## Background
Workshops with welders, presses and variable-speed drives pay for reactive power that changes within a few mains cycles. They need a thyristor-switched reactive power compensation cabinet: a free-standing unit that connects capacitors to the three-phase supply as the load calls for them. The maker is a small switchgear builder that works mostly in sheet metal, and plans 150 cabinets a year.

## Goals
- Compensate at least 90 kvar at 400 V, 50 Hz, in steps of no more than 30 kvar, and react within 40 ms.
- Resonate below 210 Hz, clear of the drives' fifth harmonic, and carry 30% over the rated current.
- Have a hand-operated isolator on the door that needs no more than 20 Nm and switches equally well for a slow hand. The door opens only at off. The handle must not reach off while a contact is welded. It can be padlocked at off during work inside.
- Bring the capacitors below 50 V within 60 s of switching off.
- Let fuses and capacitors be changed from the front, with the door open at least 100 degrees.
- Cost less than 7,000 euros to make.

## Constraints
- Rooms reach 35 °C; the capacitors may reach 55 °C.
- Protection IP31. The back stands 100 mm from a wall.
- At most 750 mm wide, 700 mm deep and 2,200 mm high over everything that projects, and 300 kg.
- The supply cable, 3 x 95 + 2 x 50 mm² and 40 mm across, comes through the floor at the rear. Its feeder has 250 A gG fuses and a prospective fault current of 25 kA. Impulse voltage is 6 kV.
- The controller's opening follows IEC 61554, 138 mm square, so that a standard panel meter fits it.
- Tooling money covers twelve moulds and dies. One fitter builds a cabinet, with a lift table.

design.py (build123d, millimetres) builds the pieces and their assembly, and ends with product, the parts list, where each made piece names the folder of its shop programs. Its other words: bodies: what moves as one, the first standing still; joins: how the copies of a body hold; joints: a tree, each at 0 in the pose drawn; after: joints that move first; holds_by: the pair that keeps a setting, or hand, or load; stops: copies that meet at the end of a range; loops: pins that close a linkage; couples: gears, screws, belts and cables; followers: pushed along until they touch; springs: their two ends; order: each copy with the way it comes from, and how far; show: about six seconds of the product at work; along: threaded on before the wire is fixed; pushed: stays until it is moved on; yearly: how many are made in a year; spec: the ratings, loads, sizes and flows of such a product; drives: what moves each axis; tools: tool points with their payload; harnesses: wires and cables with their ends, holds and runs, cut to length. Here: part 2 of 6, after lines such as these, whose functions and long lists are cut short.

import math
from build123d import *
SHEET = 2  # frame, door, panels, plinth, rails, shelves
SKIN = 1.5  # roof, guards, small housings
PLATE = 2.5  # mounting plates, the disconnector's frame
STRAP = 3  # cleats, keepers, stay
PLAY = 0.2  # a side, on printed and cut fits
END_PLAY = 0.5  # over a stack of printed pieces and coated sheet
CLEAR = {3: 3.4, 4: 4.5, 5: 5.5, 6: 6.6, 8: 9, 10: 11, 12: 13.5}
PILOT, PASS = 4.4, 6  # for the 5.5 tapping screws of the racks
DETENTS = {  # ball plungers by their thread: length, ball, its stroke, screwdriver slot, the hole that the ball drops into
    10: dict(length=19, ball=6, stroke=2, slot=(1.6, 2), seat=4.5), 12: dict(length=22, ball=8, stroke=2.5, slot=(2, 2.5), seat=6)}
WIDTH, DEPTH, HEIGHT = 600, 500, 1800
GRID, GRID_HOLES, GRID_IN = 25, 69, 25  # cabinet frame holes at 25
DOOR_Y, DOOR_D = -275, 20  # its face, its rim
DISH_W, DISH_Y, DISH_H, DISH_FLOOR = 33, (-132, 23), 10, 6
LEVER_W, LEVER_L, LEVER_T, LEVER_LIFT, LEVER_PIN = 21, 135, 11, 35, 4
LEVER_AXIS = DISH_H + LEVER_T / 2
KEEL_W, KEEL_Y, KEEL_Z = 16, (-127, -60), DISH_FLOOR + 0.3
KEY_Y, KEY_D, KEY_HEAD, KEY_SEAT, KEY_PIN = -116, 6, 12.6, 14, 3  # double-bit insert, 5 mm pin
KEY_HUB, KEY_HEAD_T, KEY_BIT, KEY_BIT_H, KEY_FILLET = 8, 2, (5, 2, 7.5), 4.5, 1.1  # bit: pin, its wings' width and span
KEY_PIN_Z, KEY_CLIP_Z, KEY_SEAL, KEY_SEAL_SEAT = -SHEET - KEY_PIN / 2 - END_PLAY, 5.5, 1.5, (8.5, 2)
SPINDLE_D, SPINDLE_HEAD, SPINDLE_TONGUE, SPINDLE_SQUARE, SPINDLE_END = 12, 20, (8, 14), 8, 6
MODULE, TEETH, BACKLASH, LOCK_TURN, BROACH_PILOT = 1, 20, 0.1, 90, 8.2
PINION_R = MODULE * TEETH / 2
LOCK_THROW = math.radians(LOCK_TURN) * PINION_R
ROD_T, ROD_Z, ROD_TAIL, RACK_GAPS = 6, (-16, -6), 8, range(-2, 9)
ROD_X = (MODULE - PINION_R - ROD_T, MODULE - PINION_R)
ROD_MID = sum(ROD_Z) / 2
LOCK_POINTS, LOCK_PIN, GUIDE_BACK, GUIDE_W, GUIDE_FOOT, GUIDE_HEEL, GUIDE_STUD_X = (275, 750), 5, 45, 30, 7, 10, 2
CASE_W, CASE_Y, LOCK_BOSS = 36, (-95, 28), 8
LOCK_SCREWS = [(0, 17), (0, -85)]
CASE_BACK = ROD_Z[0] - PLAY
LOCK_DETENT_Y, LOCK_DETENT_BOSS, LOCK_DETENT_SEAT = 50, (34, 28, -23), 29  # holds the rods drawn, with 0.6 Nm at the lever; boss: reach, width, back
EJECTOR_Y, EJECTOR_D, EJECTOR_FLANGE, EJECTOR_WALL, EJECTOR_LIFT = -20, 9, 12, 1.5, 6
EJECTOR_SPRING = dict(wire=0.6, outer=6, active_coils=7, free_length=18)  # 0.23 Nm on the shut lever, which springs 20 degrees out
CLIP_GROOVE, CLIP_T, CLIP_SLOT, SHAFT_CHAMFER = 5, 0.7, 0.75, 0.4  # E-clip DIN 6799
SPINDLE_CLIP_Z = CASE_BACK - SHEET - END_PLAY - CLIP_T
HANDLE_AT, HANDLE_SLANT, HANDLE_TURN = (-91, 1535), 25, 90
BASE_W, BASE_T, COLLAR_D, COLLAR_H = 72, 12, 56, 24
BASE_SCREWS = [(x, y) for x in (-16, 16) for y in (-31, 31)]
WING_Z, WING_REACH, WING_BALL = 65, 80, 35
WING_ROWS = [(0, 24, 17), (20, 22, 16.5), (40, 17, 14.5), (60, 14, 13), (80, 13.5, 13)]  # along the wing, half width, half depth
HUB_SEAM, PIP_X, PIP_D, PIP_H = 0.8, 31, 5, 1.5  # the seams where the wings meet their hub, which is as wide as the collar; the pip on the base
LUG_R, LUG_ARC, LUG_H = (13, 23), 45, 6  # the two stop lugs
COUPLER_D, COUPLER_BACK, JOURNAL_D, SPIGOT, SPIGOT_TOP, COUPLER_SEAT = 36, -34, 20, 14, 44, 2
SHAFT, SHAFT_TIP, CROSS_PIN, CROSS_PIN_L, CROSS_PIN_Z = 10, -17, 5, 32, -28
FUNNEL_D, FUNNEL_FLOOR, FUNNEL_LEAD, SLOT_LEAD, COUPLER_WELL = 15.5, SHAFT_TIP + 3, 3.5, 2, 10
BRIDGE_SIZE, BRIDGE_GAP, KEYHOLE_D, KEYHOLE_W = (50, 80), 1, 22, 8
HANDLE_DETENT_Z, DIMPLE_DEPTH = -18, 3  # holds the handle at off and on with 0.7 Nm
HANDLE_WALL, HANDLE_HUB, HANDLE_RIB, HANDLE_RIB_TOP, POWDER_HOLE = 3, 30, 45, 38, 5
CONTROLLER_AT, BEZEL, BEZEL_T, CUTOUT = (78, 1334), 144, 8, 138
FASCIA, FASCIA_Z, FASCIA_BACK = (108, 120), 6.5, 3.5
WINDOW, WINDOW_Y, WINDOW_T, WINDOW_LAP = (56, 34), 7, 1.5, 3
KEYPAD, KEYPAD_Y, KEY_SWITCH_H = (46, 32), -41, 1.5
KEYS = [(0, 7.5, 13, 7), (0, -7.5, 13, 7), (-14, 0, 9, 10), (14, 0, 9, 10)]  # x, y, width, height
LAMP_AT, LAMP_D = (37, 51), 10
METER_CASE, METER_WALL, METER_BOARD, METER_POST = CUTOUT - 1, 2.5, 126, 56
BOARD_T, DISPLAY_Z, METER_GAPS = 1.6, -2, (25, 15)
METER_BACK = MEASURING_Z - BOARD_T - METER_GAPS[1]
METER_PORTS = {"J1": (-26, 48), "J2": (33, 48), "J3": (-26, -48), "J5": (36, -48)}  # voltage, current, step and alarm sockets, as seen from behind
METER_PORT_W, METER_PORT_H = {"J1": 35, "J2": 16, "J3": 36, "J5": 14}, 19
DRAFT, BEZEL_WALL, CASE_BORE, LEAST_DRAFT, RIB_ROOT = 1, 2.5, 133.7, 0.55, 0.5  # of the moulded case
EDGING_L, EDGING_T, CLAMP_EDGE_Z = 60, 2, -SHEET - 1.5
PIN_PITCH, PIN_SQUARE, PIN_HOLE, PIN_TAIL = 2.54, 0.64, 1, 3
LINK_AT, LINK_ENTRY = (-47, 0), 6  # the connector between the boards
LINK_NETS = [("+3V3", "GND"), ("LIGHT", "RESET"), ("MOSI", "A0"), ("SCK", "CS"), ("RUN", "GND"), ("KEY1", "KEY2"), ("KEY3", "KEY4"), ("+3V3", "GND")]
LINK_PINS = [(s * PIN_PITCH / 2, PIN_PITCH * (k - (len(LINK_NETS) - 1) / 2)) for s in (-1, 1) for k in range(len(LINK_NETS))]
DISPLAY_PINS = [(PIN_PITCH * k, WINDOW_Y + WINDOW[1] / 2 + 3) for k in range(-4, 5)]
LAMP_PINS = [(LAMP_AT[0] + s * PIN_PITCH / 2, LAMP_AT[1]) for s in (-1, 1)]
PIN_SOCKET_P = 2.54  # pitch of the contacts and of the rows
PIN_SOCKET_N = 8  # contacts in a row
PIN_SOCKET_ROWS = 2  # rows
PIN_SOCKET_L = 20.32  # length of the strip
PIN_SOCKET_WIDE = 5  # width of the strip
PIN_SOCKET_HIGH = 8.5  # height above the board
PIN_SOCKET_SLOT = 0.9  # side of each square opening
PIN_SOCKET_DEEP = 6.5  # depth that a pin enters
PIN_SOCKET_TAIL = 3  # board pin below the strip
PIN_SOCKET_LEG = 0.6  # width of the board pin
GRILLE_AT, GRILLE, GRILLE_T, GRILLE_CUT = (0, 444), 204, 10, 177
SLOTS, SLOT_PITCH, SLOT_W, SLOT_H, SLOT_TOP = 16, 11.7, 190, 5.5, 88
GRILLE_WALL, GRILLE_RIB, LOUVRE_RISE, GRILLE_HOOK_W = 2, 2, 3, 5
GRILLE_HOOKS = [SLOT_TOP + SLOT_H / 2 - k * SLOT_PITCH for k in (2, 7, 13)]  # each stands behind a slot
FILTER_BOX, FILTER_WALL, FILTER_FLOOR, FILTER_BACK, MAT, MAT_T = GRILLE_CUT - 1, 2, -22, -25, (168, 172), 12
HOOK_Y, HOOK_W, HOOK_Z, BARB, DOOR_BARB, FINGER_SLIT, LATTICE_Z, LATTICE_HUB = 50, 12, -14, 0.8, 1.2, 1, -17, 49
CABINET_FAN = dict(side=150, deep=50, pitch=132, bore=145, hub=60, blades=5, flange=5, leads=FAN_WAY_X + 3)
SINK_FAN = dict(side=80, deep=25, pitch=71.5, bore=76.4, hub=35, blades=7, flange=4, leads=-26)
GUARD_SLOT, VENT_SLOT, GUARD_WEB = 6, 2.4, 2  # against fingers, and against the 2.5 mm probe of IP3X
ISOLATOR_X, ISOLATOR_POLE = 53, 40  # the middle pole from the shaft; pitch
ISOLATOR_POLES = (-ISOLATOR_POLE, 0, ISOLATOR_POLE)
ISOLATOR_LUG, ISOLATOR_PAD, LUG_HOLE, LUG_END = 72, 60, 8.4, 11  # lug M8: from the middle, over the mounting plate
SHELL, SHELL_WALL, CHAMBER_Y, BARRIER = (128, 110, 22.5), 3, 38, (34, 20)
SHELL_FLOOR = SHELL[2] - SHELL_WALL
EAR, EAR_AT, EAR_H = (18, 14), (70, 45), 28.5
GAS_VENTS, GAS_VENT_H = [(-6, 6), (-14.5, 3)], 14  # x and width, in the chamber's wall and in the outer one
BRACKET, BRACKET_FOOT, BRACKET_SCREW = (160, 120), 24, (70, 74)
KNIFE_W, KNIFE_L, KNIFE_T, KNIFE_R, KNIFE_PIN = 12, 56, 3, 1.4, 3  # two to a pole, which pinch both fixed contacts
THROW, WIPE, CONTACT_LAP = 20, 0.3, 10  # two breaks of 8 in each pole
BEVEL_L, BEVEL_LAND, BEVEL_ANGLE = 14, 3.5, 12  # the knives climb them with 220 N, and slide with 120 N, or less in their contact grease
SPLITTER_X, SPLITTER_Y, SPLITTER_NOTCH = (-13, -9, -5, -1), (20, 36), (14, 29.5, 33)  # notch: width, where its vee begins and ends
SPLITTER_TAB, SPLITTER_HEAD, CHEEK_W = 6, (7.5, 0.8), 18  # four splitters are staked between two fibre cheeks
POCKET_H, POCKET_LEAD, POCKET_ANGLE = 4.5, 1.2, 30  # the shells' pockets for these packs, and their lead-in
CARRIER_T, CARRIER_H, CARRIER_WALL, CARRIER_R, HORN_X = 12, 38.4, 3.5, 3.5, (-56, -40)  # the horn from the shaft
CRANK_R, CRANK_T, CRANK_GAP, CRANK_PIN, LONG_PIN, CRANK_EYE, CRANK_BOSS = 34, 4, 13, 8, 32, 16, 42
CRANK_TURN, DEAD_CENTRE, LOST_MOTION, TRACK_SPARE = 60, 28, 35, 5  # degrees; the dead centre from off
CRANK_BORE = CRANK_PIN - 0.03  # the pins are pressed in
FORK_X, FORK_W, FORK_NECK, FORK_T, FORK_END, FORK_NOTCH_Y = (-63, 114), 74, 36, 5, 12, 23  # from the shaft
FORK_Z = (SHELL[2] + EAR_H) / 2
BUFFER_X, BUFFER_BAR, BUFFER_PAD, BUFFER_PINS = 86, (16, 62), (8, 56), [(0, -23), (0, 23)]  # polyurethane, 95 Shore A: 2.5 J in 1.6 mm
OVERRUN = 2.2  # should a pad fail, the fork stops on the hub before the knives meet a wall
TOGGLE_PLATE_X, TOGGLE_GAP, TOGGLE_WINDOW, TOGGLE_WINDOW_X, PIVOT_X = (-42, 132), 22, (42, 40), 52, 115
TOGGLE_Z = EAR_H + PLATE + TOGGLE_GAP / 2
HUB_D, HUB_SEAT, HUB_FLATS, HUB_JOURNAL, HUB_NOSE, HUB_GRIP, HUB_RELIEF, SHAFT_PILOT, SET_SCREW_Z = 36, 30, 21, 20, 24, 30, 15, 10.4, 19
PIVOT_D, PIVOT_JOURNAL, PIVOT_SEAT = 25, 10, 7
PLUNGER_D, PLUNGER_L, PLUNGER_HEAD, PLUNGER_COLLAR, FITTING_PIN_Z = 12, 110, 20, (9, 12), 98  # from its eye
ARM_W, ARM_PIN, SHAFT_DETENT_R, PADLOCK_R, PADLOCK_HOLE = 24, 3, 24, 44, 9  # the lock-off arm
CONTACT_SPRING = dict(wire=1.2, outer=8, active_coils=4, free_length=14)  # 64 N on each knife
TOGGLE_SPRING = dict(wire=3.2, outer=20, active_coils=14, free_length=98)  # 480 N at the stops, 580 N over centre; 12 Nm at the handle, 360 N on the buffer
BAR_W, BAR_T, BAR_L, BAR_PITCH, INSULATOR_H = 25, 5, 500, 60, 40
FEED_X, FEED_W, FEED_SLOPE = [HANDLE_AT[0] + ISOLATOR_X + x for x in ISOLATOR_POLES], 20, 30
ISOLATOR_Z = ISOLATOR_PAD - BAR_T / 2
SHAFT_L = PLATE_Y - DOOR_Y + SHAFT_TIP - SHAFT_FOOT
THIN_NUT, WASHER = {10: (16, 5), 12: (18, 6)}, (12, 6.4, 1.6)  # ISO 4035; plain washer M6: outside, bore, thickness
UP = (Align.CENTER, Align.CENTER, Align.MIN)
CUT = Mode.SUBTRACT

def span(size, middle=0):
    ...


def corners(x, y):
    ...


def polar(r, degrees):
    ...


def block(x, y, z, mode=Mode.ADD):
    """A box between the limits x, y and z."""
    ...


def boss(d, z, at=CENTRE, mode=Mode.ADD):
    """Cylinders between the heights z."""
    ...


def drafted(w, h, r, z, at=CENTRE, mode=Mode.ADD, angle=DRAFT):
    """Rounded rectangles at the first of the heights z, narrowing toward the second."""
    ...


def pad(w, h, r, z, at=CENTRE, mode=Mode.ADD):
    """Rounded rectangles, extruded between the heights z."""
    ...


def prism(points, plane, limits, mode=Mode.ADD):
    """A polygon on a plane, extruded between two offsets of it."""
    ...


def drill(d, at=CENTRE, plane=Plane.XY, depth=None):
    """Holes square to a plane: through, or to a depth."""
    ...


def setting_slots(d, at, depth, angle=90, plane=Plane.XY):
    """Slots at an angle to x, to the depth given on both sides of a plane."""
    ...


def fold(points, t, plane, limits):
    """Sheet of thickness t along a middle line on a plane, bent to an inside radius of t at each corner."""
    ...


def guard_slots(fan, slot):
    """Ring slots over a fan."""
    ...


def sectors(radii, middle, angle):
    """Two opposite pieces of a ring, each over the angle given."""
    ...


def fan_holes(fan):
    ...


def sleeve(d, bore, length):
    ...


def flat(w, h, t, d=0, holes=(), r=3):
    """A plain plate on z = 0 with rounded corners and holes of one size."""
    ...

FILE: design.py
def make_lever_ejector():
    """A cap over a spring, which throws the lever out when the key frees it. Its flange stops in the dish."""
    with BuildPart() as part:
        boss(EJECTOR_D, (END_PLAY, DISH_H))
        fillet(part.edges().group_by(Axis.Z)[-1], EJECTOR_WALL)
        boss(EJECTOR_FLANGE, (END_PLAY, END_PLAY + EJECTOR_WALL))
        boss(EJECTOR_SPRING["outer"] + 2 * PLAY, (0, DISH_H - EJECTOR_WALL), mode=CUT)
    return part.part


def make_ejector_spring():
    return coil_spring(EJECTOR_SPRING, DISH_H - EJECTOR_WALL)


def lever_blank():
    top, r = DISH_H + LEVER_T, LEVER_T / 2
    roll = Vector(0, LEVER_AXIS) + Vector(*polar(r, LEVER_LIFT - 90))
    heel = roll + Vector(*polar(7, LEVER_LIFT))  # lies on the dish when the lever is out; a pull draws the spindle's head up under it
    with BuildPart() as part:
        with BuildSketch(Plane.YZ) as outline:
            Polygon((-LEVER_L, DISH_H), (0, DISH_H), (roll.X, roll.Y), (heel.X, heel.Y), (heel.X, top), (-LEVER_L, top), align=None)
            fillet(outline.vertices().group_by(Axis.Y)[-1], 5)
        extrude(amount=LEVER_W / 2, both=True)
        fillet([e for e in part.edges() if abs(e.center().X) > LEVER_W / 4 and e.center().Z >= LEVER_AXIS - r / 2 and not 0 < e.center().Y < 7], 2)
        block(span(KEEL_W), KEEL_Y, (KEEL_Z, DISH_H))
        block(span(SPINDLE_TONGUE[0] + 3 * PLAY), (-10, heel.X), (DISH_H, top), CUT)
        with BuildSketch(Plane((0, KEY_Y, KEY_SEAT))):  # the key's well, with a quarter ring left as its stop
            Circle(KEY_HEAD / 2 + PLAY)
            Rectangle(KEY_HEAD, KEY_HEAD, align=Align.MIN, mode=CUT)
            Circle(KEY_HUB / 2 + KEY_FILLET)
        extrude(amount=KEY_HEAD_T, mode=CUT)
        boss(KEY_HEAD + 2 * PLAY, (KEY_SEAT + KEY_HEAD_T, top), [(0, KEY_Y)], CUT)
        boss(KEY_SEAL_SEAT[0], (KEEL_Z, KEEL_Z + KEY_SEAL_SEAT[1]), [(0, KEY_Y)], CUT)  # the O-ring seals and brakes the key
        drill(KEY_D + PLAY, [(0, KEY_Y)])
    return part.part


def make_lock_lever():
    blank = lever_blank()
    with BuildPart() as part:
        add(blank)
        drill(LEVER_PIN + PLAY, [(0, LEVER_AXIS)], Plane.YZ)
    return part.part


def clip_groove(d, z):
    boss(d, span(CLIP_SLOT, z + CLIP_T / 2), mode=CUT)
    boss(CLIP_GROOVE, (z - 1, z + CLIP_T + 1))


def make_key_barrel():
    pin, *wings = KEY_BIT
    on_circle = lambda sketch, d: [v for v in sketch.vertices() if abs(math.hypot(v.X, v.Y) - d / 2) < 0.01 and abs(v.Y) > d / 4]
    with BuildPart() as part:
        with BuildSketch(Plane.XY.offset(KEY_SEAT)) as head:
            Circle(KEY_HEAD / 2)
            Rectangle(KEY_HEAD, KEY_HEAD, align=(Align.MIN, Align.CENTER), mode=CUT)
            Circle(KEY_HUB / 2)
            fillet(on_circle(head, KEY_HUB), KEY_FILLET)
        extrude(amount=KEY_HEAD_T)
        with BuildSketch(Plane.XY.offset(KEY_SEAT + KEY_HEAD_T)) as bit:  # double bit
            Circle(pin / 2)
            Rectangle(*wings)
            fillet(on_circle(bit, pin), KEY_FILLET)
        extrude(amount=KEY_BIT_H)
        boss(KEY_D, (KEY_PIN_Z - 4, KEY_SEAT))
        chamfer(part.edges().group_by(Axis.Z)[0], SHAFT_CHAMFER)
        clip_groove(KEY_D, KEY_CLIP_Z)
        drill(KEY_PIN, [(0, KEY_PIN_Z)], Plane.YZ)
    return part.part


def make_lock_spindle():
    with BuildPart() as part:
        boss(SPINDLE_HEAD, (DISH_FLOOR, DISH_H - PLAY))
        block(*map(span, SPINDLE_TONGUE), (DISH_H - PLAY, DISH_H + LEVER_T - 1))
        boss(SPINDLE_D, (ROD_Z[1], DISH_FLOOR))
        block(span(SPINDLE_SQUARE - 0.05), span(SPINDLE_SQUARE - 0.05), ROD_Z)
        boss(SPINDLE_END, (SPINDLE_CLIP_Z - 2, ROD_Z[0]))
        chamfer(part.edges().group_by(Axis.Z)[0], SHAFT_CHAMFER)
        clip_groove(SPINDLE_END, SPINDLE_CLIP_Z)
        drill(LEVER_PIN, [(0, LEVER_AXIS)], Plane.YZ)
    return part.part


def make_lock_pinion():
    base, root, tip = PINION_R * math.cos(math.radians(20)), PINION_R - 1.25 * MODULE, PINION_R + MODULE
    involute = lambda r: math.degrees(math.tan(a := math.acos(base / r)) - a)
    half = lambda r: math.degrees((math.pi * MODULE / 2 - BACKLASH) / (2 * PINION_R)) + involute(PINION_R) - involute(r)
    radii = [base + (tip - base) * k / 4 for k in range(5)]
    with BuildPart() as part:
        with BuildSketch(Plane.XY.offset(ROD_Z[0])):
            with BuildLine():
                for k in range(TEETH):
                    a, step = 360 / TEETH * k, 360 / TEETH
                    for s in (-1, 1):
                        Line(polar(root, a + s * half(base)), polar(base, a + s * half(base)))
                        Spline(*[polar(r, a + s * half(r)) for r in radii])
                    CenterArc((0, 0), tip, a - half(tip), 2 * half(tip))
                    CenterArc((0, 0), root, a + half(base), step - 2 * half(base))
            make_face()
            Rectangle(SPINDLE_SQUARE, SPINDLE_SQUARE, mode=CUT)
            Circle(BROACH_PILOT / 2, mode=CUT)
        extrude(amount=ROD_Z[1] - ROD_Z[0])
    return part.part


def make_lock_rod():
    gap = lambda x: (math.pi * MODULE / 2 + BACKLASH) / 2 + (x + PINION_R) * math.tan(math.radians(20))
    root, tip = -PINION_R - 1.25 * MODULE, ROD_X[1]
    with BuildPart() as part:
        block(ROD_X, (-ROD_TAIL, LOCK_POINTS[-1] + 10), ROD_Z)
        with BuildSketch(Plane.XY.offset(ROD_Z[0])):
            with Locations(*[(0, k * math.pi * MODULE) for k in RACK_GAPS]):
                Polygon((root, -gap(root)), (tip, -gap(tip)), (tip, gap(tip)), (root, gap(root)), align=None)
        extrude(amount=ROD_Z[1] - ROD_Z[0], mode=CUT)
        drill(LOCK_PIN, [(y, ROD_MID) for y in LOCK_POINTS], Plane.YZ)
        drill(DETENTS[12]["seat"], [(LOCK_DETENT_Y + y, ROD_MID) for y in (0, LOCK_THROW)], Plane.YZ)  # locked and open
    return part.part


def make_lock_case():
    (reach, wide, back), (flats, nut) = LOCK_DETENT_BOSS, THIN_NUT[12]
    with BuildPart() as part:
        pad(CASE_W, CASE_Y[1] - CASE_Y[0], 2, (CASE_BACK, -SHEET), [(0, sum(CASE_Y) / 2)])
        block((0.1 - ROD_X[0], reach), span(wide, -LOCK_DETENT_Y), (back, -SHEET))
        drill(12 + PLAY, [(-LOCK_DETENT_Y, ROD_MID)], Plane.YZ.offset(reach), reach + ROD_X[0])
        block((LOCK_DETENT_SEAT - nut - PLAY, LOCK_DETENT_SEAT), span(1.2 * flats, -LOCK_DETENT_Y), span(flats + 2 * PLAY, ROD_MID), CUT)  # the door shuts the detent's nut in
        for s in (-1, 1):  # each rod's channel ends where its throw does
            block((s * (ROD_X[0] - 0.1), s * (ROD_X[1] + PLAY)), (-s * (ROD_TAIL + LOCK_THROW), -s * CASE_Y[0]), (CASE_BACK, ROD_Z[1] + PLAY), CUT)
        boss(2 * (PINION_R + MODULE + 2 * PLAY), (CASE_BACK, ROD_Z[1] + PLAY), mode=CUT)
        Hole(SPINDLE_D / 2 + 0.15)
        boss(LOCK_BOSS + 2 * PLAY, (-8, -SHEET), LOCK_SCREWS, CUT)
        drill(4, LOCK_SCREWS)
    return part.part


def make_lock_cover():
    with BuildPart() as part:
        pad(CASE_W, CASE_Y[1] - CASE_Y[0], 2, (0, SHEET), [(0, sum(CASE_Y) / 2)])
        block((-PLAY - ROD_X[0], CASE_W / 2), span(LOCK_DETENT_BOSS[1] + 1, -LOCK_DETENT_Y), (0, SHEET), CUT)
        Hole((SPINDLE_END + PLAY) / 2)
        drill(4, LOCK_SCREWS)
    return part.part


def make_rod_guide():
    with BuildPart() as part:
        block((ROD_X[0] - 3, ROD_X[1] + 3), span(GUIDE_W), (ROD_Z[0] - 3, -SHEET))
        block((ROD_X[1], GUIDE_STUD_X + GUIDE_HEEL), span(GUIDE_W), (-SHEET - GUIDE_FOOT, -SHEET))
        fillet(part.edges().filter_by(Axis.Y).group_by(Axis.Z)[0], 2)
        block((ROD_X[0] - PLAY, ROD_X[1] + PLAY), span(GUIDE_W), (ROD_Z[0] - PLAY, ROD_Z[1] + PLAY), CUT)
        drill(8, [(GUIDE_STUD_X, 0)])
    return part.part


KEEPER_REACH = GRID_IN - DEPTH / 2 - DOOR_Y + ROD_MID  # from a lock pin back to the upright's holes


def make_lock_keeper():
    """About the thrown lock pin, x into the cabinet. The hook's ramp draws the door onto its gasket."""
    r, end = LOCK_PIN / 2, KEEPER_REACH + 10
    with BuildPart() as part:
        with BuildSketch() as outline:
            Polygon((-r, r), (-r, -2), (-r - 3, -9), (-r - 5, -9), (-r - 5, 14), (14, GRID + 10), (end, GRID + 10), (end, -10), (r + 5, -10), (r + 1, -2), (r + 1, r), align=None)
            fillet(outline.vertices(), 0.8)
        extrude(amount=STRAP / 2, both=True)
        setting_slots(PASS, [(KEEPER_REACH, 0), (KEEPER_REACH, GRID)], STRAP)  # it is set against the thrown pin
    return part.part


# ---------------------------------------------------------------- Disconnector drive: about the shaft, on the door's face
def make_handle_base():
    tracks = sectors((LUG_R[0] - PLAY, LUG_R[1] + PLAY), HANDLE_SLANT + HANDLE_TURN / 2, LUG_ARC + HANDLE_TURN)
    with BuildPart() as part:
        pad(BASE_W, BASE_W, 4, (0, BASE_T))
        fillet(part.edges().group_by(Axis.Z)[-1], 2)
        boss(PIP_D, (BASE_T, BASE_T + PIP_H), [(PIP_X, 0)])
        fillet(part.edges().group_by(Axis.Z)[-1], 1)
        boss(COLLAR_D, (BASE_T, COLLAR_H))
        fillet(part.edges().group_by(Axis.Z)[-1], 3)
        Hole(JOURNAL_D / 2 + 0.15)
        with BuildSketch(Plane.XY.offset(COLLAR_H)):  # the lugs' tracks end at off and on
            add(tracks)
        extrude(amount=LUG_H, dir=(0, 0, -1), mode=CUT)
        boss(3.3, (0, BASE_T - 2), BASE_SCREWS, CUT)
    return part.part


def handle_body(wall):
    """Wings, ball ends and neck; with a wall, the room inside them."""
    foot = COLLAR_H + PLAY + wall
    with BuildPart() as part:
        for x, wide, deep in [(-x, w, d) for x, w, d in WING_ROWS[:0:-1]] + WING_ROWS:
            with BuildSketch(Plane((x, 0, WING_Z), (0, 0, -1), (1, 0, 0))):
                Ellipse(deep - wall, wide - wall)
        loft()
        with Locations(*[(s * WING_REACH, 0, WING_Z) for s in (-1, 1)]):
            Sphere(WING_BALL / 2 - wall, rotation=(0, 90, 0))
        with Locations((0, 0, foot)):
            Cone(COLLAR_D / 2 - 3 - wall, 20 - wall, WING_Z - foot, align=UP)
    return part.part


def hub_seam():
    floor = handle_body(HUB_SEAM)
    with BuildPart() as part:
        for d, mode in ((COLLAR_D + HUB_SEAM, Mode.ADD), (COLLAR_D - HUB_SEAM, CUT)):
            boss(d, span(WING_BALL, WING_Z), mode=mode)
        add(floor, mode=CUT)
    return part.part


def make_switch_handle():
    foot, outside, room, lugs, seam = COLLAR_H + PLAY, handle_body(0), handle_body(HANDLE_WALL), sectors(LUG_R, HANDLE_TURN, LUG_ARC), hub_seam()
    with BuildPart() as part:
        add(outside)
        add(seam, mode=CUT)
        add(room, mode=CUT)
        boss(HANDLE_HUB, (foot, SPIGOT_TOP + 12))
        for w, h in ((HANDLE_RIB, HANDLE_WALL), (HANDLE_WALL, HANDLE_RIB)):  # ribs tie the hub to the neck
            block(span(w), span(h), (foot, HANDLE_RIB_TOP))
        boss(POWDER_HOLE, (foot, WING_Z), [(s * WING_REACH, 0) for s in (-1, 1)], CUT)
        with BuildSketch(Plane.XY.offset(foot)):
            add(lugs)
        extrude(amount=LUG_H - PLAY, dir=(0, 0, -1))
        with BuildSketch(Plane.XY.offset(foot)):
            Rectangle(SPIGOT + 0.1, SPIGOT + 0.1, rotation=-HANDLE_SLANT)
        extrude(amount=SPIGOT_TOP - foot, mode=CUT)
        boss(6, (SPIGOT_TOP, SPIGOT_TOP + 10), mode=CUT)  # M5 insert
    return part.part


def make_handle_coupler():
    """Its funnel centres the shaft as the door shuts, before the flared slot takes the cross pin."""
    collar, shoulder, mouth, flare = -SHEET - PLAY, COLLAR_H + PLAY, FUNNEL_D / 2, CROSS_PIN / 2 + PLAY + SLOT_LEAD
    with BuildPart() as part:
        with BuildSketch(Plane.XZ):
            Polygon((mouth + FUNNEL_LEAD, COUPLER_BACK), (COUPLER_D / 2, COUPLER_BACK), (COUPLER_D / 2, collar), (JOURNAL_D / 2, collar), (JOURNAL_D / 2, shoulder),
                    (0, shoulder), (0, FUNNEL_FLOOR), (mouth, FUNNEL_FLOOR), (mouth, COUPLER_BACK + FUNNEL_LEAD), align=None)
        revolve(axis=Axis.Z)
        block(span(SPIGOT), span(SPIGOT), (shoulder, SPIGOT_TOP))
        block(span(COUPLER_D), span(CROSS_PIN + 2 * PLAY), (COUPLER_BACK, CROSS_PIN_Z + CROSS_PIN), CUT)
        prism([(-flare, COUPLER_BACK), (flare, COUPLER_BACK), (0, COUPLER_BACK + flare)], Plane.YZ, span(COUPLER_D), CUT)
        for plane in (Plane.XZ, Plane.YZ):  # the detent's dimples at off and on
            drill(DETENTS[10]["seat"], [(0, HANDLE_DETENT_Z)], plane.offset(-COUPLER_D / 2), DIMPLE_DEPTH)
        boss(COUPLER_WELL, (COUPLER_BACK, COUPLER_SEAT), mode=CUT)
        Hole(CLEAR[5] / 2)
    return part.part


def make_interlock_bridge():
    """The cross pin passes its keyhole only when the switch is off. Its upper wall carries the handle's detent."""
    t, foot = STRAP, -SHEET - STRAP / 2
    wall, back, toe = COUPLER_D / 2 + BRIDGE_GAP + t / 2, COUPLER_BACK - BRIDGE_GAP - t / 2, BRIDGE_SIZE[1] / 2
    with BuildPart() as part:
        fold([(-toe, foot), (-wall, foot), (-wall, back), (wall, back), (wall, foot), (toe, foot)], t, Plane.YZ, span(BRIDGE_SIZE[0]))
        with BuildSketch(Plane.XY.offset(back)):
            Circle(KEYHOLE_D / 2)
            Rectangle(CROSS_PIN_L + 5, KEYHOLE_W)
        extrude(amount=t, both=True, mode=CUT)
        drill(CLEAR[4], BASE_SCREWS)
        drill(10, [(0, HANDLE_DETENT_Z)], Plane.XZ.offset(-wall), t)  # M10
    return part.part


def make_switch_shaft():
    with BuildPart() as part:
        Box(SHAFT, SHAFT, SHAFT_L, align=UP)
        drill(CROSS_PIN, [(0, SHAFT_L + CROSS_PIN_Z - SHAFT_TIP)], Plane.YZ)
        drill(ARM_PIN, [(0, HUB_GRIP + CRANK_T + ARM_PIN / 2)], Plane.YZ)
    return part.part


def make_padlock_arm():
    """Pinned on the shaft, it is the shaft's shoulder on the hub. At off, a padlock goes through it and the toggle plate."""
    with BuildPart() as part:
        with BuildSketch():
            SlotCenterPoint((0, -PADLOCK_R / 2), (0, 0), ARM_W)
            Rectangle(SHAFT + PLAY, SHAFT + PLAY, mode=CUT)
        extrude(amount=CRANK_T)
        drill(10, [(0, -SHAFT_DETENT_R)])  # M10
        drill(PADLOCK_HOLE, [(0, -PADLOCK_R)])
    return part.part


# ---------------------------------------------------------------- Disconnector's poles: about a pole's middle, in the shells' parting
CHAMBER_WALLS = (CHAMBER_Y + SHELL_WALL / 2, (SHELL[1] - SHELL_WALL) / 2)
KNIFE_SEAT, SPRING_SEAT = BAR_T / 2 - WIPE, CARRIER_H / 2 - CARRIER_WALL
CARRIER_X = ISOLATOR_X - THROW / 2
CHUTE_AT, CHEEK = (sum(SPLITTER_X) / len(SPLITTER_X), sum(SPLITTER_Y) / 2), (CHEEK_W, SPLITTER_Y[1] - SPLITTER_Y[0])
CHEEK_Z = SHELL_FLOOR - PLAY / 2 - SPLITTER_HEAD[1] - SKIN  # the cheeks' inner faces


def at_breaks(x, y):
    """The same place at both ends of each pole."""
    return [(pole + x, s * y) for pole in ISOLATOR_POLES for s in (-1, 1)]


def shell_outside():
    with BuildPart() as part:
        drafted(*SHELL[:2], 4, (0, SHELL[2]))
        fillet(part.edges().group_by(Axis.Z)[-1], 1.5)
    return part.part


def make_pole_shell():
    """Back and front are alike. Arc gas cools between the two end walls, and leaves up and down between the phase barriers."""
    wall, inside, outside = SHELL_WALL, SHELL[0] / 2 - SHELL_WALL, shell_outside()
    sides = [-inside, *[x for middle in span(ISOLATOR_POLE) for x in span(wall, middle)], inside]
    chutes, rim = at_breaks(*CHUTE_AT), SHELL_FLOOR - POCKET_H
    with BuildPart() as part:
        add(outside)
        drafted(*EAR, 4, (0, EAR_H), corners(*EAR_AT))
        drafted(wall, BARRIER[0], 1, (0, BARRIER[1]), corners(ISOLATOR_POLE / 2, CHAMBER_WALLS[1] + BARRIER[0] / 2))
        for left, right in zip(sides[::2], sides[1::2]):
            drafted(right - left, 2 * CHAMBER_Y, 2, (0, SHELL_FLOOR), [((left + right) / 2, 0)], CUT)
            drafted(right - left, CHAMBER_WALLS[1] - CHAMBER_WALLS[0] - wall, 2, (0, SHELL_FLOOR), [((left + right) / 2, y) for y in span(sum(CHAMBER_WALLS))], CUT)
        fillet(part.edges().filter_by_position(Axis.Z, SHELL_FLOOR - 0.01, SHELL_FLOOR + 0.01), 1)
        drafted(*(s + 2 * wall for s in CHEEK), 1, (SHELL_FLOOR, rim), chutes)
        drafted(*(s + END_PLAY for s in CHEEK), 0.5, (rim, SHELL_FLOOR), chutes, CUT)  # the splitter packs' pockets
        drafted(*(s + END_PLAY + 2 * POCKET_LEAD for s in CHEEK), 0.5 + POCKET_LEAD, (rim, rim + 2 * POCKET_LEAD), chutes, CUT, POCKET_ANGLE)
        drafted(SHELL[0] + 10, CARRIER_T + 1, 0, (0, SHELL_FLOOR), mode=CUT)  # the carrier's guides
        for y, (x, w), (vent_x, vent_w) in zip(CHAMBER_WALLS, ((THROW / 2, KNIFE_W), (0, FEED_W)), GAS_VENTS):
            drafted(w + 2 * PLAY, 2 * wall, 0, (0, BAR_T / 2), at_breaks(x, y), CUT)  # the shells clamp the fixed contacts
            drafted(vent_w, wall + 2, 0, (0, GAS_VENT_H), at_breaks(vent_x, y), CUT)
        with Locations(*corners(*EAR_AT)):
            Cone(CLEAR[6] / 2, CLEAR[6] / 2 + 0.3, EAR_H, align=UP, mode=CUT)
    return part.part


def fixed_contact_blank():
    (left, right), tip, end = span(KNIFE_W, THROW / 2), KNIFE_L / 2 - CONTACT_LAP, ISOLATOR_LUG + LUG_END
    low, high = CHAMBER_Y + SHELL_WALL + PLAY, SHELL[1] / 2 - SHELL_WALL - PLAY  # its shoulders lie between the two walls
    with BuildPart() as part:
        with BuildSketch() as outline:
            Polygon((left, tip), (right, tip), (right, high), (FEED_W / 2, high), (FEED_W / 2, end), (-FEED_W / 2, end), (-FEED_W / 2, low), (left, low), align=None)
            fillet(outline.vertices().group_by(Axis.Y)[-1], 3)
        extrude(amount=BAR_T / 2, both=True)
        drill(LUG_HOLE, [(0, ISOLATOR_LUG)])  # lug M8
    return part.part


def make_fixed_contact():
    blank, edge, tip = fixed_contact_blank(), (THROW - KNIFE_W) / 2, KNIFE_L / 2 - CONTACT_LAP
    run = (BAR_T - BEVEL_LAND) / 2 / math.tan(math.radians(BEVEL_ANGLE))
    with BuildPart() as part:
        add(blank)
        for s in (-1, 1):  # the bevels spread the knives and take the arc
            prism([(edge, s * BEVEL_LAND / 2), (edge + run, s * BAR_T / 2), (edge, s * BAR_T / 2)], Plane.XZ, (-tip - BEVEL_L, -tip), CUT)
    return part.part


def make_contact_knife():
    with BuildPart() as part:
        with BuildSketch(Plane.XZ):
            RectangleRounded(KNIFE_W, KNIFE_T, KNIFE_R, align=(Align.CENTER, Align.MIN))
        extrude(amount=KNIFE_L / 2, both=True)
        Hole(CLEAR[KNIFE_PIN] / 2)
    return part.part


def make_contact_carrier():
    """It slides freely through the shells, and the fork holds it by its horn. Its right end is the position flag: flush when off, standing out when on."""
    (tail, horn), flag, half, top = (x - CARRIER_X for x in HORN_X), (SHELL[0] + THROW) / 2, CARRIER_H / 2, FORK_Z + FORK_T / 2
    with BuildPart() as part:
        with BuildSketch(Plane.XZ) as outline:
            Polygon((tail, -half), (flag, -half), (flag, half), (horn, half), (horn, top), (tail, top), align=None)
            fillet(outline.vertices().sort_by_distance((horn, half))[0], CARRIER_R)
            with Locations(*at_breaks(0, (KNIFE_SEAT + SPRING_SEAT) / 2)):
                RectangleRounded(KNIFE_W + 2 * PLAY, SPRING_SEAT - KNIFE_SEAT, KNIFE_R + PLAY, mode=CUT)
        extrude(amount=CARRIER_T / 2, both=True)
        drill(KNIFE_PIN, [(x, 0) for x in ISOLATOR_POLES])
    return part.part


def splitter(head):
    """The steel's vee draws the arc off the knives' ends. head: width and height of a tab's end beyond its cheek."""
    (low, high), (notch, vee, root), half, middle = SPLITTER_Y, SPLITTER_NOTCH, CHEEK_Z, CHUTE_AT[1]
    with BuildPart() as part:
        prism([(-half, low), (-notch / 2, low), (-notch / 2, vee), (0, root), (notch / 2, vee), (notch / 2, low), (half, low), (half, high), (-half, high)], Plane.XY, span(SKIN))
        for s in (-1, 1):
            block((s * half, s * (half + SKIN)), span(SPLITTER_TAB, middle), span(SKIN))
            block((s * (half + SKIN), s * (half + SKIN + head[1])), span(head[0], middle), span(SKIN))
    return part.part


def make_arc_splitter():
    return splitter(SPLITTER_HEAD)


def make_chute_cheek():
    with BuildPart() as part:
        with BuildSketch():
            RectangleRounded(*CHEEK, 1)
            with Locations(*[(x - CHUTE_AT[0], 0) for x in SPLITTER_X]):
                Rectangle(SKIN + PLAY, SPLITTER_TAB + PLAY, mode=CUT)
        extrude(amount=SKIN)
    return part.part


def make_pole_bracket():
    """Stands on the mounting plate."""
    t, web, foot, top = PLATE, (BRACKET[1] - PLATE) / 2, BRACKET[1] / 2 + BRACKET_FOOT, ISOLATOR_Z - EAR_H - PLATE / 2
    with BuildPart() as part:
        fold([(-foot, t / 2), (-web, t / 2), (-web, top), (web, top), (web, t / 2), (foot, t / 2)], t, Plane.YZ, span(BRACKET[0]))
        drill(CLEAR[6], corners(*EAR_AT))
        setting_slots(CLEAR[5], corners(*BRACKET_SCREW), t)  # the shaft is set to the handle's height
    return part.part


# ---------------------------------------------------------------- Disconnector's toggle: about the shaft
DRIVE_PIN_AT, SPRING_PIN_AT = polar(CRANK_R, 90 + CRANK_TURN / 2), polar(CRANK_R, DEAD_CENTRE)
TOGGLE_L, TOGGLE_ON_L = (math.dist(at, (PIVOT_X, 0)) for at in (SPRING_PIN_AT, polar(CRANK_R, DEAD_CENTRE - CRANK_TURN)))


def make_drive_fork():
    """A greased slide between shell and toggle plate, guided on the hub and on the buffer bar. Its notch takes the drive pin, and its window ends on the pads."""
    (left, right), edge, neck = FORK_X, FORK_W / 2, FORK_NECK / 2
    pin, pads = CRANK_PIN / 2 - DRIVE_PIN_AT[0], BUFFER_BAR[0] + 2 * BUFFER_PAD[0]
    shoulder = BUFFER_X - pads / 2 - THROW - FORK_END
    with BuildPart() as part:
        with BuildSketch() as outline:
            Polygon((left, -neck), (shoulder - edge + neck, -neck), (shoulder, -edge), (right, -edge), (right, edge), (pin - THROW, edge), (pin - THROW, FORK_NOTCH_Y),
                    (-pin, FORK_NOTCH_Y), (-pin, edge), (-pin - FORK_END, edge), (left, neck), align=None)
            fillet(outline.vertices(), FORK_T / 2)
            with Locations((BUFFER_X - THROW / 2, 0)):
                RectangleRounded(pads + THROW, BUFFER_BAR[1] + 2 * PLAY, FORK_T / 2, mode=CUT)
            with Locations((-THROW / 2, 0)):
                SlotOverall(HUB_JOURNAL - PLAY + THROW + 2 * OVERRUN, HUB_JOURNAL + PLAY, mode=CUT)
            with Locations((sum(HORN_X) / 2, 0)):
                RectangleRounded(HORN_X[1] - HORN_X[0] + PLAY, CARRIER_T + FORK_T, 2, mode=CUT)
        extrude(amount=FORK_T / 2, both=True)
    return part.part


def make_buffer_bar():
    return flat(*BUFFER_BAR, FORK_T, CRANK_BORE, BUFFER_PINS, 2)


def make_buffer_pad():
    return flat(*BUFFER_PAD, FORK_T, r=1)


def make_toggle_plate():
    with BuildPart() as part:
        pad(TOGGLE_PLATE_X[1] - TOGGLE_PLATE_X[0], SHELL[1] - 2, 6, span(PLATE), [(sum(TOGGLE_PLATE_X) / 2, 0)])
        with BuildSketch():  # the drive pin never reaches its track's ends
            with BuildLine(mode=Mode.PRIVATE):
                track = CenterArc((0, 0), CRANK_R, 90 - CRANK_TURN / 2 - TRACK_SPARE, CRANK_TURN + 2 * TRACK_SPARE)
            SlotArc(track, CRANK_PIN + 4 * PLAY)
        extrude(amount=PLATE, both=True, mode=CUT)
        pad(*TOGGLE_WINDOW, 6, span(PLATE), [(TOGGLE_WINDOW_X, 0)], CUT)  # to grease plunger and fork
        drill(CRANK_PIN + PLAY / 2, [(BUFFER_X + x, y) for x, y in BUFFER_PINS])
        drill(DETENTS[10]["seat"], [polar(SHAFT_DETENT_R, -90 - turn) for turn in (0, HANDLE_TURN)])
        drill(PADLOCK_HOLE, [(0, -PADLOCK_R)])
        drill(HUB_JOURNAL)
        drill(PIVOT_JOURNAL, [(PIVOT_X, 0)])
        drill(CLEAR[6], [(ISOLATOR_X + x, y) for x, y in corners(*EAR_AT)])
    return part.part


def make_toggle_pillar():
    return sleeve(10, 7, TOGGLE_GAP)


def make_crank_hub():
    back, seats = FORK_Z - FORK_T / 2 - TOGGLE_Z, span(TOGGLE_GAP - 2 * PLAY)
    with BuildPart() as part:
        boss(HUB_SEAT, seats)
        Box(HUB_D, HUB_FLATS, TOGGLE_GAP, rotation=(0, 0, HANDLE_TURN / 2), mode=Mode.INTERSECT)
        boss(HUB_D, span(CRANK_GAP - 2 * PLAY))
        boss(HUB_JOURNAL - PLAY, (back, HUB_NOSE))
        chamfer(part.edges().group_by(Axis.Z)[0] + part.edges().group_by(Axis.Z)[-1], SHAFT_CHAMFER)
        drill(SHAFT_PILOT)
        block(span(SHAFT + 0.1), span(SHAFT + 0.1), (back, HUB_NOSE), CUT)
        boss(HUB_RELIEF, (back, HUB_NOSE - HUB_GRIP), mode=CUT)
        drill(5, [(0, SET_SCREW_Z)], Plane.XZ.offset(-HUB_JOURNAL / 2), HUB_JOURNAL / 2)  # M5
    return part.part


def make_crank_web():
    """It turns on the hub's greased seat, until the flats meet the noses in its bore. At off they have met: all the lost motion lies toward on."""
    with BuildPart() as part:
        with BuildSketch() as outline:
            with Locations(Rot(0, 0, -90)):
                Circle(CRANK_BOSS / 2)
            for x, y in (DRIVE_PIN_AT, SPRING_PIN_AT):
                SlotCenterPoint((x / 2, y / 2), (x, y), CRANK_EYE)
            fillet([v for v in outline.vertices() if abs(math.hypot(v.X, v.Y) - CRANK_BOSS / 2) < 0.01 and v.Y > 1], 4)
            with BuildSketch(mode=CUT):
                for angle in (HANDLE_TURN / 2 - LOST_MOTION, HANDLE_TURN / 2):
                    Rectangle(HUB_D, HUB_FLATS + PLAY, rotation=angle)
                Circle((HUB_SEAT + PLAY) / 2, mode=Mode.INTERSECT)
        extrude(amount=CRANK_T / 2, both=True)
        drill(CRANK_BORE, [DRIVE_PIN_AT, SPRING_PIN_AT])
    return part.part


def make_toggle_plunger():
    """From its eye along z. The spring stands on its collar, and its stem slides in the pivot."""
    with BuildPart() as part:
        boss(PLUNGER_HEAD, (-CRANK_EYE / 2, PLUNGER_COLLAR[1]))
        for s in (-1, 1):
            block((s * (CRANK_GAP / 2 - PLAY), s * PLUNGER_HEAD), span(PLUNGER_HEAD), (-CRANK_EYE / 2, PLUNGER_COLLAR[0]), CUT)
        boss(PLUNGER_D - PLAY, (PLUNGER_COLLAR[1], PLUNGER_L))
        chamfer(part.edges().group_by(Axis.Z)[-1], SHAFT_CHAMFER)
        drill(CRANK_PIN + PLAY / 2, plane=Plane.YZ)
        drill(ARM_PIN, [(0, FITTING_PIN_Z)], Plane.XZ)  # a pin behind the pivot keeps the spring pressed until the plates are bolted
    return part.part


def make_toggle_pivot():
    with BuildPart() as part:
        boss(PIVOT_D, span(TOGGLE_GAP - 2 * PLAY))
        block((-PIVOT_D, -PIVOT_SEAT), span(PIVOT_D), span(TOGGLE_GAP), CUT)  # the spring's seat
        boss(PIVOT_JOURNAL - PLAY, span(TOGGLE_GAP + 2 * PLATE))
        chamfer(part.edges().group_by(Axis.Z)[0] + part.edges().group_by(Axis.Z)[-1], SHAFT_CHAMFER)
        drill(PLUNGER_D, plane=Plane.YZ)
    return part.part


def coil_spring(spring, length):
    return sleeve(spring["outer"], spring["outer"] - 2 * spring["wire"], length)


def make_toggle_spring():
    return coil_spring(TOGGLE_SPRING, TOGGLE_L - PLUNGER_COLLAR[1] - PIVOT_SEAT)

def make_contact_spring():
    return coil_spring(CONTACT_SPRING, SPRING_SEAT - KNIFE_SEAT - KNIFE_T)


# ---------------------------------------------------------------- Controller: about its middle, on the door's face
METER_POSTS = corners(METER_POST, METER_POST)


def fascia_openings():
    """Window, lamp hole and key guides."""
    with BuildPart() as part:
        pad(*WINDOW, 1, (FASCIA_BACK + WINDOW_T, BEZEL_T), [(0, WINDOW_Y)])
        boss(LAMP_D + 2 * PLAY, (FASCIA_BACK, BEZEL_T), [LAMP_AT])
        for x, y, w, h in KEYS:
            pad(w + 2 * PLAY, h + 2 * PLAY, 3 + PLAY, (FASCIA_BACK, BEZEL_T), [(x, KEYPAD_Y + y)])
    return part.part


def make_controller_case():
    frame_back, openings = BEZEL_T - BEZEL_WALL, fascia_openings()
    with BuildPart() as part:
        drafted(BEZEL, BEZEL, 3, (0, BEZEL_T))
        fillet(part.edges().group_by(Axis.Z)[-1], 2)
        drafted(BEZEL - 4, BEZEL - 4, 1.5, (0, frame_back), mode=CUT)  # the bezel's rim is cored out
        drafted(METER_CASE, METER_CASE, 3, (frame_back, METER_BACK), angle=LEAST_DRAFT)
        drafted(CASE_BORE, CASE_BORE, 1.5, (METER_BACK, frame_back), mode=CUT, angle=LEAST_DRAFT)
        pad(FASCIA[0] + 7, FASCIA[1] + 7, 1, (FASCIA_BACK, frame_back))
        with BuildSketch(Plane.XY.offset(FASCIA_Z)):
            Rectangle(*FASCIA)
        with BuildSketch(Plane.XY.offset(BEZEL_T)):
            Rectangle(FASCIA[0] + 5, FASCIA[1] + 5)
        loft(mode=CUT)
        with Locations(*[(x, y, DISPLAY_Z) for x, y in METER_POSTS]):
            Cone(4, 4.15, frame_back - DISPLAY_Z, align=UP)
        fillet(part.edges().filter_by_position(Axis.Z, frame_back - 0.01, frame_back + 0.01), RIB_ROOT)
        boss(4, (DISPLAY_Z, frame_back - 0.5), METER_POSTS, CUT)  # M3 inserts
        pad(*(s + 2 * (WINDOW_LAP + RIB_ROOT) for s in WINDOW), 1.5, (FASCIA_BACK, FASCIA_BACK + WINDOW_T), [(0, WINDOW_Y)], CUT)
        fillet(part.edges().filter_by_position(Axis.Z, *span(0.02, FASCIA_BACK + WINDOW_T)), RIB_ROOT)
        drafted(*KEYPAD, 4, (FASCIA_BACK, 0), [(0, KEYPAD_Y)])  # a rib holds the keypad's rim on the board
        drafted(KEYPAD[0] - 3.4, KEYPAD[1] - 3.4, 2.3, (0, FASCIA_BACK), [(0, KEYPAD_Y)], CUT)
        rib = part.edges().filter_by_position(Axis.Z, *span(0.02, FASCIA_BACK)).filter_by_position(Axis.X, *span(KEYPAD[0] + 1))
        fillet(rib.filter_by_position(Axis.Y, *span(KEYPAD[1] + 1, KEYPAD_Y)), RIB_ROOT)
        add(openings, mode=CUT)
    return part.part


def make_controller_window():
    return flat(*(s + 2 * WINDOW_LAP for s in WINDOW), WINDOW_T, r=1)


def make_controller_keypad():
    with BuildPart() as part:
        pad(*KEYPAD, 4, (DISPLAY_Z, 0))
        for x, y, w, h in KEYS:
            pad(w, h, 3, (0, BEZEL_T + 0.5), [(x, y)])
            pad(w + 2, h + 2, 4, (DISPLAY_Z, DISPLAY_Z + KEY_SWITCH_H + PLAY), [(x, y)], CUT)  # the key hangs in a thin web over its switch
        fillet(part.edges().group_by(Axis.Z)[-1], 1)
    return part.part


def meter_board(pins):
    with BuildPart() as part:
        add(flat(METER_BOARD, METER_BOARD, BOARD_T, 3.2, METER_POSTS))
        drill(PIN_HOLE, pins)
    return part.part


def make_display_board():
    return meter_board([(LINK_AT[0] + x, LINK_AT[1] + y) for x, y in LINK_PINS] + DISPLAY_PINS + LAMP_PINS)


def make_measuring_board():
    return meter_board([(x - LINK_AT[0], LINK_AT[1] + y) for x, y in LINK_PINS])


def pins(at, z, square=PIN_SQUARE, mode=Mode.ADD):
    with Locations(*[(x, y, sum(z) / 2) for x, y in at]):
        Box(square, square, z[1] - z[0], mode=mode)


def make_display():
    with BuildPart() as part:
        pad(WINDOW[0] + 10, WINDOW[1] + 10, 0.5, (0, FASCIA_BACK - DISPLAY_Z - 0.5), [(0, WINDOW_Y)])
        pins(DISPLAY_PINS, (-PIN_TAIL, 0), 0.5)
    return part.part


def make_run_lamp():
    with BuildPart() as part:
        boss(LAMP_D, (0, BEZEL_T - DISPLAY_Z), [LAMP_AT])
        fillet(part.edges().group_by(Axis.Z)[-1], 1.5)
        pins(LAMP_PINS, (-PIN_TAIL, 0), 0.5)
    return part.part


def make_link_header():
    high = METER_GAPS[0] - PIN_SOCKET_HIGH
    with BuildPart() as part:
        for z in (0, high - PIN_PITCH):
            block(span(2 * PIN_PITCH), span(len(LINK_NETS) * PIN_PITCH), (z, z + PIN_PITCH))
        pins(LINK_PINS, (-PIN_TAIL, high + LINK_ENTRY))
    return part.part


def make_pin_socket_strip():
    places = [(-k * PIN_SOCKET_P, (n - (PIN_SOCKET_N - 1) / 2) * PIN_SOCKET_P) for k in range(PIN_SOCKET_ROWS) for n in range(PIN_SOCKET_N)]
    with BuildPart() as strip:
        with Locations((-(PIN_SOCKET_ROWS - 1) * PIN_SOCKET_P / 2, 0, PIN_SOCKET_HIGH / 2)):
            Box(PIN_SOCKET_WIDE, PIN_SOCKET_L, PIN_SOCKET_HIGH)
        with BuildSketch(Plane.XY.offset(PIN_SOCKET_HIGH)):
            with Locations(*places):
                Rectangle(PIN_SOCKET_SLOT, PIN_SOCKET_SLOT)
        extrude(amount=-PIN_SOCKET_DEEP, mode=Mode.SUBTRACT)
        with BuildSketch(Plane.XY.offset(PIN_SOCKET_HIGH)):
            with Locations(*places):
                Rectangle(1.5 * PIN_SOCKET_SLOT, 1.5 * PIN_SOCKET_SLOT)
        extrude(amount=-0.3 * PIN_SOCKET_SLOT, taper=45, mode=Mode.SUBTRACT)  # leads the pin in
    return strip.part


def make_pin_socket_contacts():
    places = [(-k * PIN_SOCKET_P, (n - (PIN_SOCKET_N - 1) / 2) * PIN_SOCKET_P, 0) for k in range(PIN_SOCKET_ROWS) for n in range(PIN_SOCKET_N)]
    with BuildPart() as contacts:
        with Locations(*places):
            Box(0.25, PIN_SOCKET_LEG, PIN_SOCKET_TAIL, align=(Align.CENTER, Align.CENTER, Align.MAX))
    return contacts.part


def make_controller_back():
    with BuildPart() as part:
        add(flat(METER_CASE, METER_CASE, METER_WALL, CLEAR[3], METER_POSTS))
        for ref, (x, y) in METER_PORTS.items():
            pad(METER_PORT_W[ref], METER_PORT_H, 2, (0, METER_WALL), [(-x, y)], CUT)
        with BuildSketch():
            with GridLocations(8, 0, 9, 1):
                SlotOverall(36, 2.5, rotation=90)
        extrude(amount=METER_WALL, mode=CUT)
    return part.part


def make_controller_clamp():
    back, side = METER_BACK - METER_WALL - SKIN / 2, BEZEL / 2 - SKIN / 2
    with BuildPart() as part:
        fold([(METER_POST - 7, back), (side, back), (side, CLAMP_EDGE_Z)], SKIN, Plane.XZ, span(METER_BOARD))
        drill(CLEAR[3], METER_POSTS[2:])
    return part.part


def make_clamp_edging():
    """About the clamp's edge. Its rubber back is squeezed a quarter against the door, and keeps the bezel tight."""
    with BuildPart() as part:
        block(span(SKIN + 2), span(EDGING_L), (-5, EDGING_T))
        block(span(SKIN), span(EDGING_L), (-5, 0), CUT)
    return part.part


# ---------------------------------------------------------------- Filter fan: about its middle, on the door's face
def louvres(section, width, root=0):
    """One bar of this section at the lower edge of each slot. root: the radius at the section's first corner."""
    with BuildSketch() as bar:
        Polygon(*section, align=None)
        if root:
            fillet(bar.vertices().sort_by_distance(section[0])[0], root)
    with BuildPart() as bars:
        with BuildSketch(Plane.YZ):
            with Locations(*[(SLOT_TOP - k * SLOT_PITCH, 0) for k in range(SLOTS)]):
                add(bar.sketch)
        extrude(amount=width / 2, both=True)
    return bars.part


def at_hooks(section, width):
    """A section about the housing's side walls, at each of the grille's hooks."""
    for y in GRILLE_HOOKS:
        for s in (-1, 1):
            prism([(s * (FILTER_BOX / 2 - FILTER_WALL + x), z) for x, z in section], Plane.XZ, span(width, -y))


def grille_slots():
    """The slots, and in them a window over each barb."""
    slots = louvres([(0, GRILLE_T), (LOUVRE_RISE, FILTER_WALL), (SLOT_H - 0.5, FILTER_WALL), (SLOT_H, GRILLE_T)], SLOT_W)
    with BuildPart() as openings:
        add(slots)
        at_hooks([(-0.5, GRILLE_T), (-0.5, FILTER_WALL), (-PLAY, HOOK_Z + PLAY), (BARB, HOOK_Z - BARB), (2.5, HOOK_Z - BARB), (4, GRILLE_T)], GRILLE_HOOK_W)
    return openings.part


def make_grille():
    wall, back, skin, inside = FILTER_BOX / 2 - FILTER_WALL, FILTER_WALL, GRILLE_T - GRILLE_WALL, GRILLE - 2 * GRILLE_WALL
    blade = [(-1.3, skin), (LOUVRE_RISE - GRILLE_WALL, back), (LOUVRE_RISE, back), (LOUVRE_RISE, skin + 1), (-3, skin + 1), (-3, skin)]  # it falls outward
    slots, blades = grille_slots(), louvres(blade, SLOT_W + GRILLE_RIB, RIB_ROOT)
    with BuildPart() as part:
        drafted(GRILLE, GRILLE, 3, (0, GRILLE_T))
        fillet(part.edges().group_by(Axis.Z)[-1], GRILLE_WALL)
        drafted(inside, inside, 1, (0, skin), mode=CUT)
        fillet(part.edges().filter_by_position(Axis.Z, skin - 0.01, skin + 0.01), RIB_ROOT)
        add(blades)
        drafted(GRILLE_RIB, inside + GRILLE_WALL, 0.5, (skin, back), [(x, 0) for x in span(SLOT_W + GRILLE_RIB - 0.4)])
        add(slots, mode=CUT)
        drafted(GRILLE_RIB, inside + GRILLE_WALL, 0.5, (skin, back), [(x, 0) for x in span(2 * wall - GRILLE_RIB - 1)], angle=LEAST_DRAFT)  # ribs that carry the hooks
        at_hooks([(-2, back), (-1.7, HOOK_Z - 4), (-0.6, HOOK_Z - 4), (BARB, HOOK_Z - BARB), (-PLAY, HOOK_Z + PLAY), (-0.5, back)], GRILLE_HOOK_W)
        for y, s in [(y + s * GRILLE_HOOK_W / 2, s) for y in GRILLE_HOOKS for s in (-1, 1)]:  # draft on their sides
            prism([(y, back), (y, HOOK_Z - 4), (y - 0.4 * s, HOOK_Z - 4)], Plane.YZ, span(FILTER_BOX), CUT)
    return part.part


def lattice_slots():
    slots = guard_slots(CABINET_FAN, GUARD_SLOT)
    with BuildPart() as openings:
        extrude(Pos(0, 0, LATTICE_Z) * slots, amount=FILTER_BACK - LATTICE_Z, taper=DRAFT)
    return openings.part


def make_filter_housing():
    root, inside, catch, slots = FILTER_BOX / 2 - PLAY, FILTER_BOX - 2 * FILTER_WALL, -SHEET - 1.5 * PLAY, lattice_slots()
    with BuildPart() as part:
        pad(GRILLE - 6, GRILLE - 6, 2, (0, FILTER_WALL))
        drafted(FILTER_BOX, FILTER_BOX, 3, (0, FILTER_BACK), angle=LEAST_DRAFT)
        drafted(inside, inside, 1, (FILTER_WALL, FILTER_FLOOR), mode=CUT, angle=LEAST_DRAFT)
        fillet(part.edges().filter_by_position(Axis.Z, *span(0.02, FILTER_FLOOR)), RIB_ROOT)
        for y in GRILLE_HOOKS:
            block(span(FILTER_BOX), span(SLOT_H, y), (HOOK_Z - 5, HOOK_Z), CUT)  # windows for the grille's hooks
        for at in (-HOOK_Y, HOOK_Y):
            block(span(HOOK_W + 2 * FINGER_SLIT, at), span(FILTER_BOX), (catch, catch + FINGER_SLIT), CUT)
            for x in span(HOOK_W + FINGER_SLIT, at):
                block(span(FINGER_SLIT, x), span(FILTER_BOX), (FILTER_FLOOR + 2 * RIB_ROOT, catch), CUT)
            for s in (-1, 1):  # barbed fingers behind the door
                prism([(s * root, catch), (s * (GRILLE_CUT / 2 + DOOR_BARB), catch), (s * root, catch - 6)], Plane.YZ, span(HOOK_W, at))
        with BuildSketch(Plane.XY.offset(FILTER_FLOOR)):  # a lattice keeps fingers 10 from the blades while the mat is out
            Circle(CABINET_FAN["bore"] / 2 + GUARD_WEB)
            Circle(LATTICE_HUB / 2, mode=CUT)
        extrude(amount=LATTICE_Z - FILTER_FLOOR, taper=DRAFT)
        add(slots, mode=CUT)
        drill(CLEAR[4], fan_holes(CABINET_FAN))
        for w, h in ((inside + FILTER_WALL, FILTER_WALL), (FILTER_WALL, inside + FILTER_WALL)):  # a cross keeps the mat off the lattice
            drafted(w, h, 0, (FILTER_BACK, FILTER_WALL - MAT_T), angle=LEAST_DRAFT)
    return part.part


def make_filter_mat():
    return flat(*MAT, MAT_T)


def fan_guard(fan):
    with BuildPart() as part:
        add(flat(fan["pitch"] + 11, fan["pitch"] + 11, SKIN, CLEAR[4], fan_holes(fan), 5))
        boss(fan["side"] + 2, (0, SKIN))
        extrude(guard_slots(fan, GUARD_SLOT), amount=SKIN, mode=CUT)
    return part.part


def make_cabinet_fan_guard():
    return fan_guard(CABINET_FAN)


def make_sink_fan_guard():
    return fan_guard(SINK_FAN)
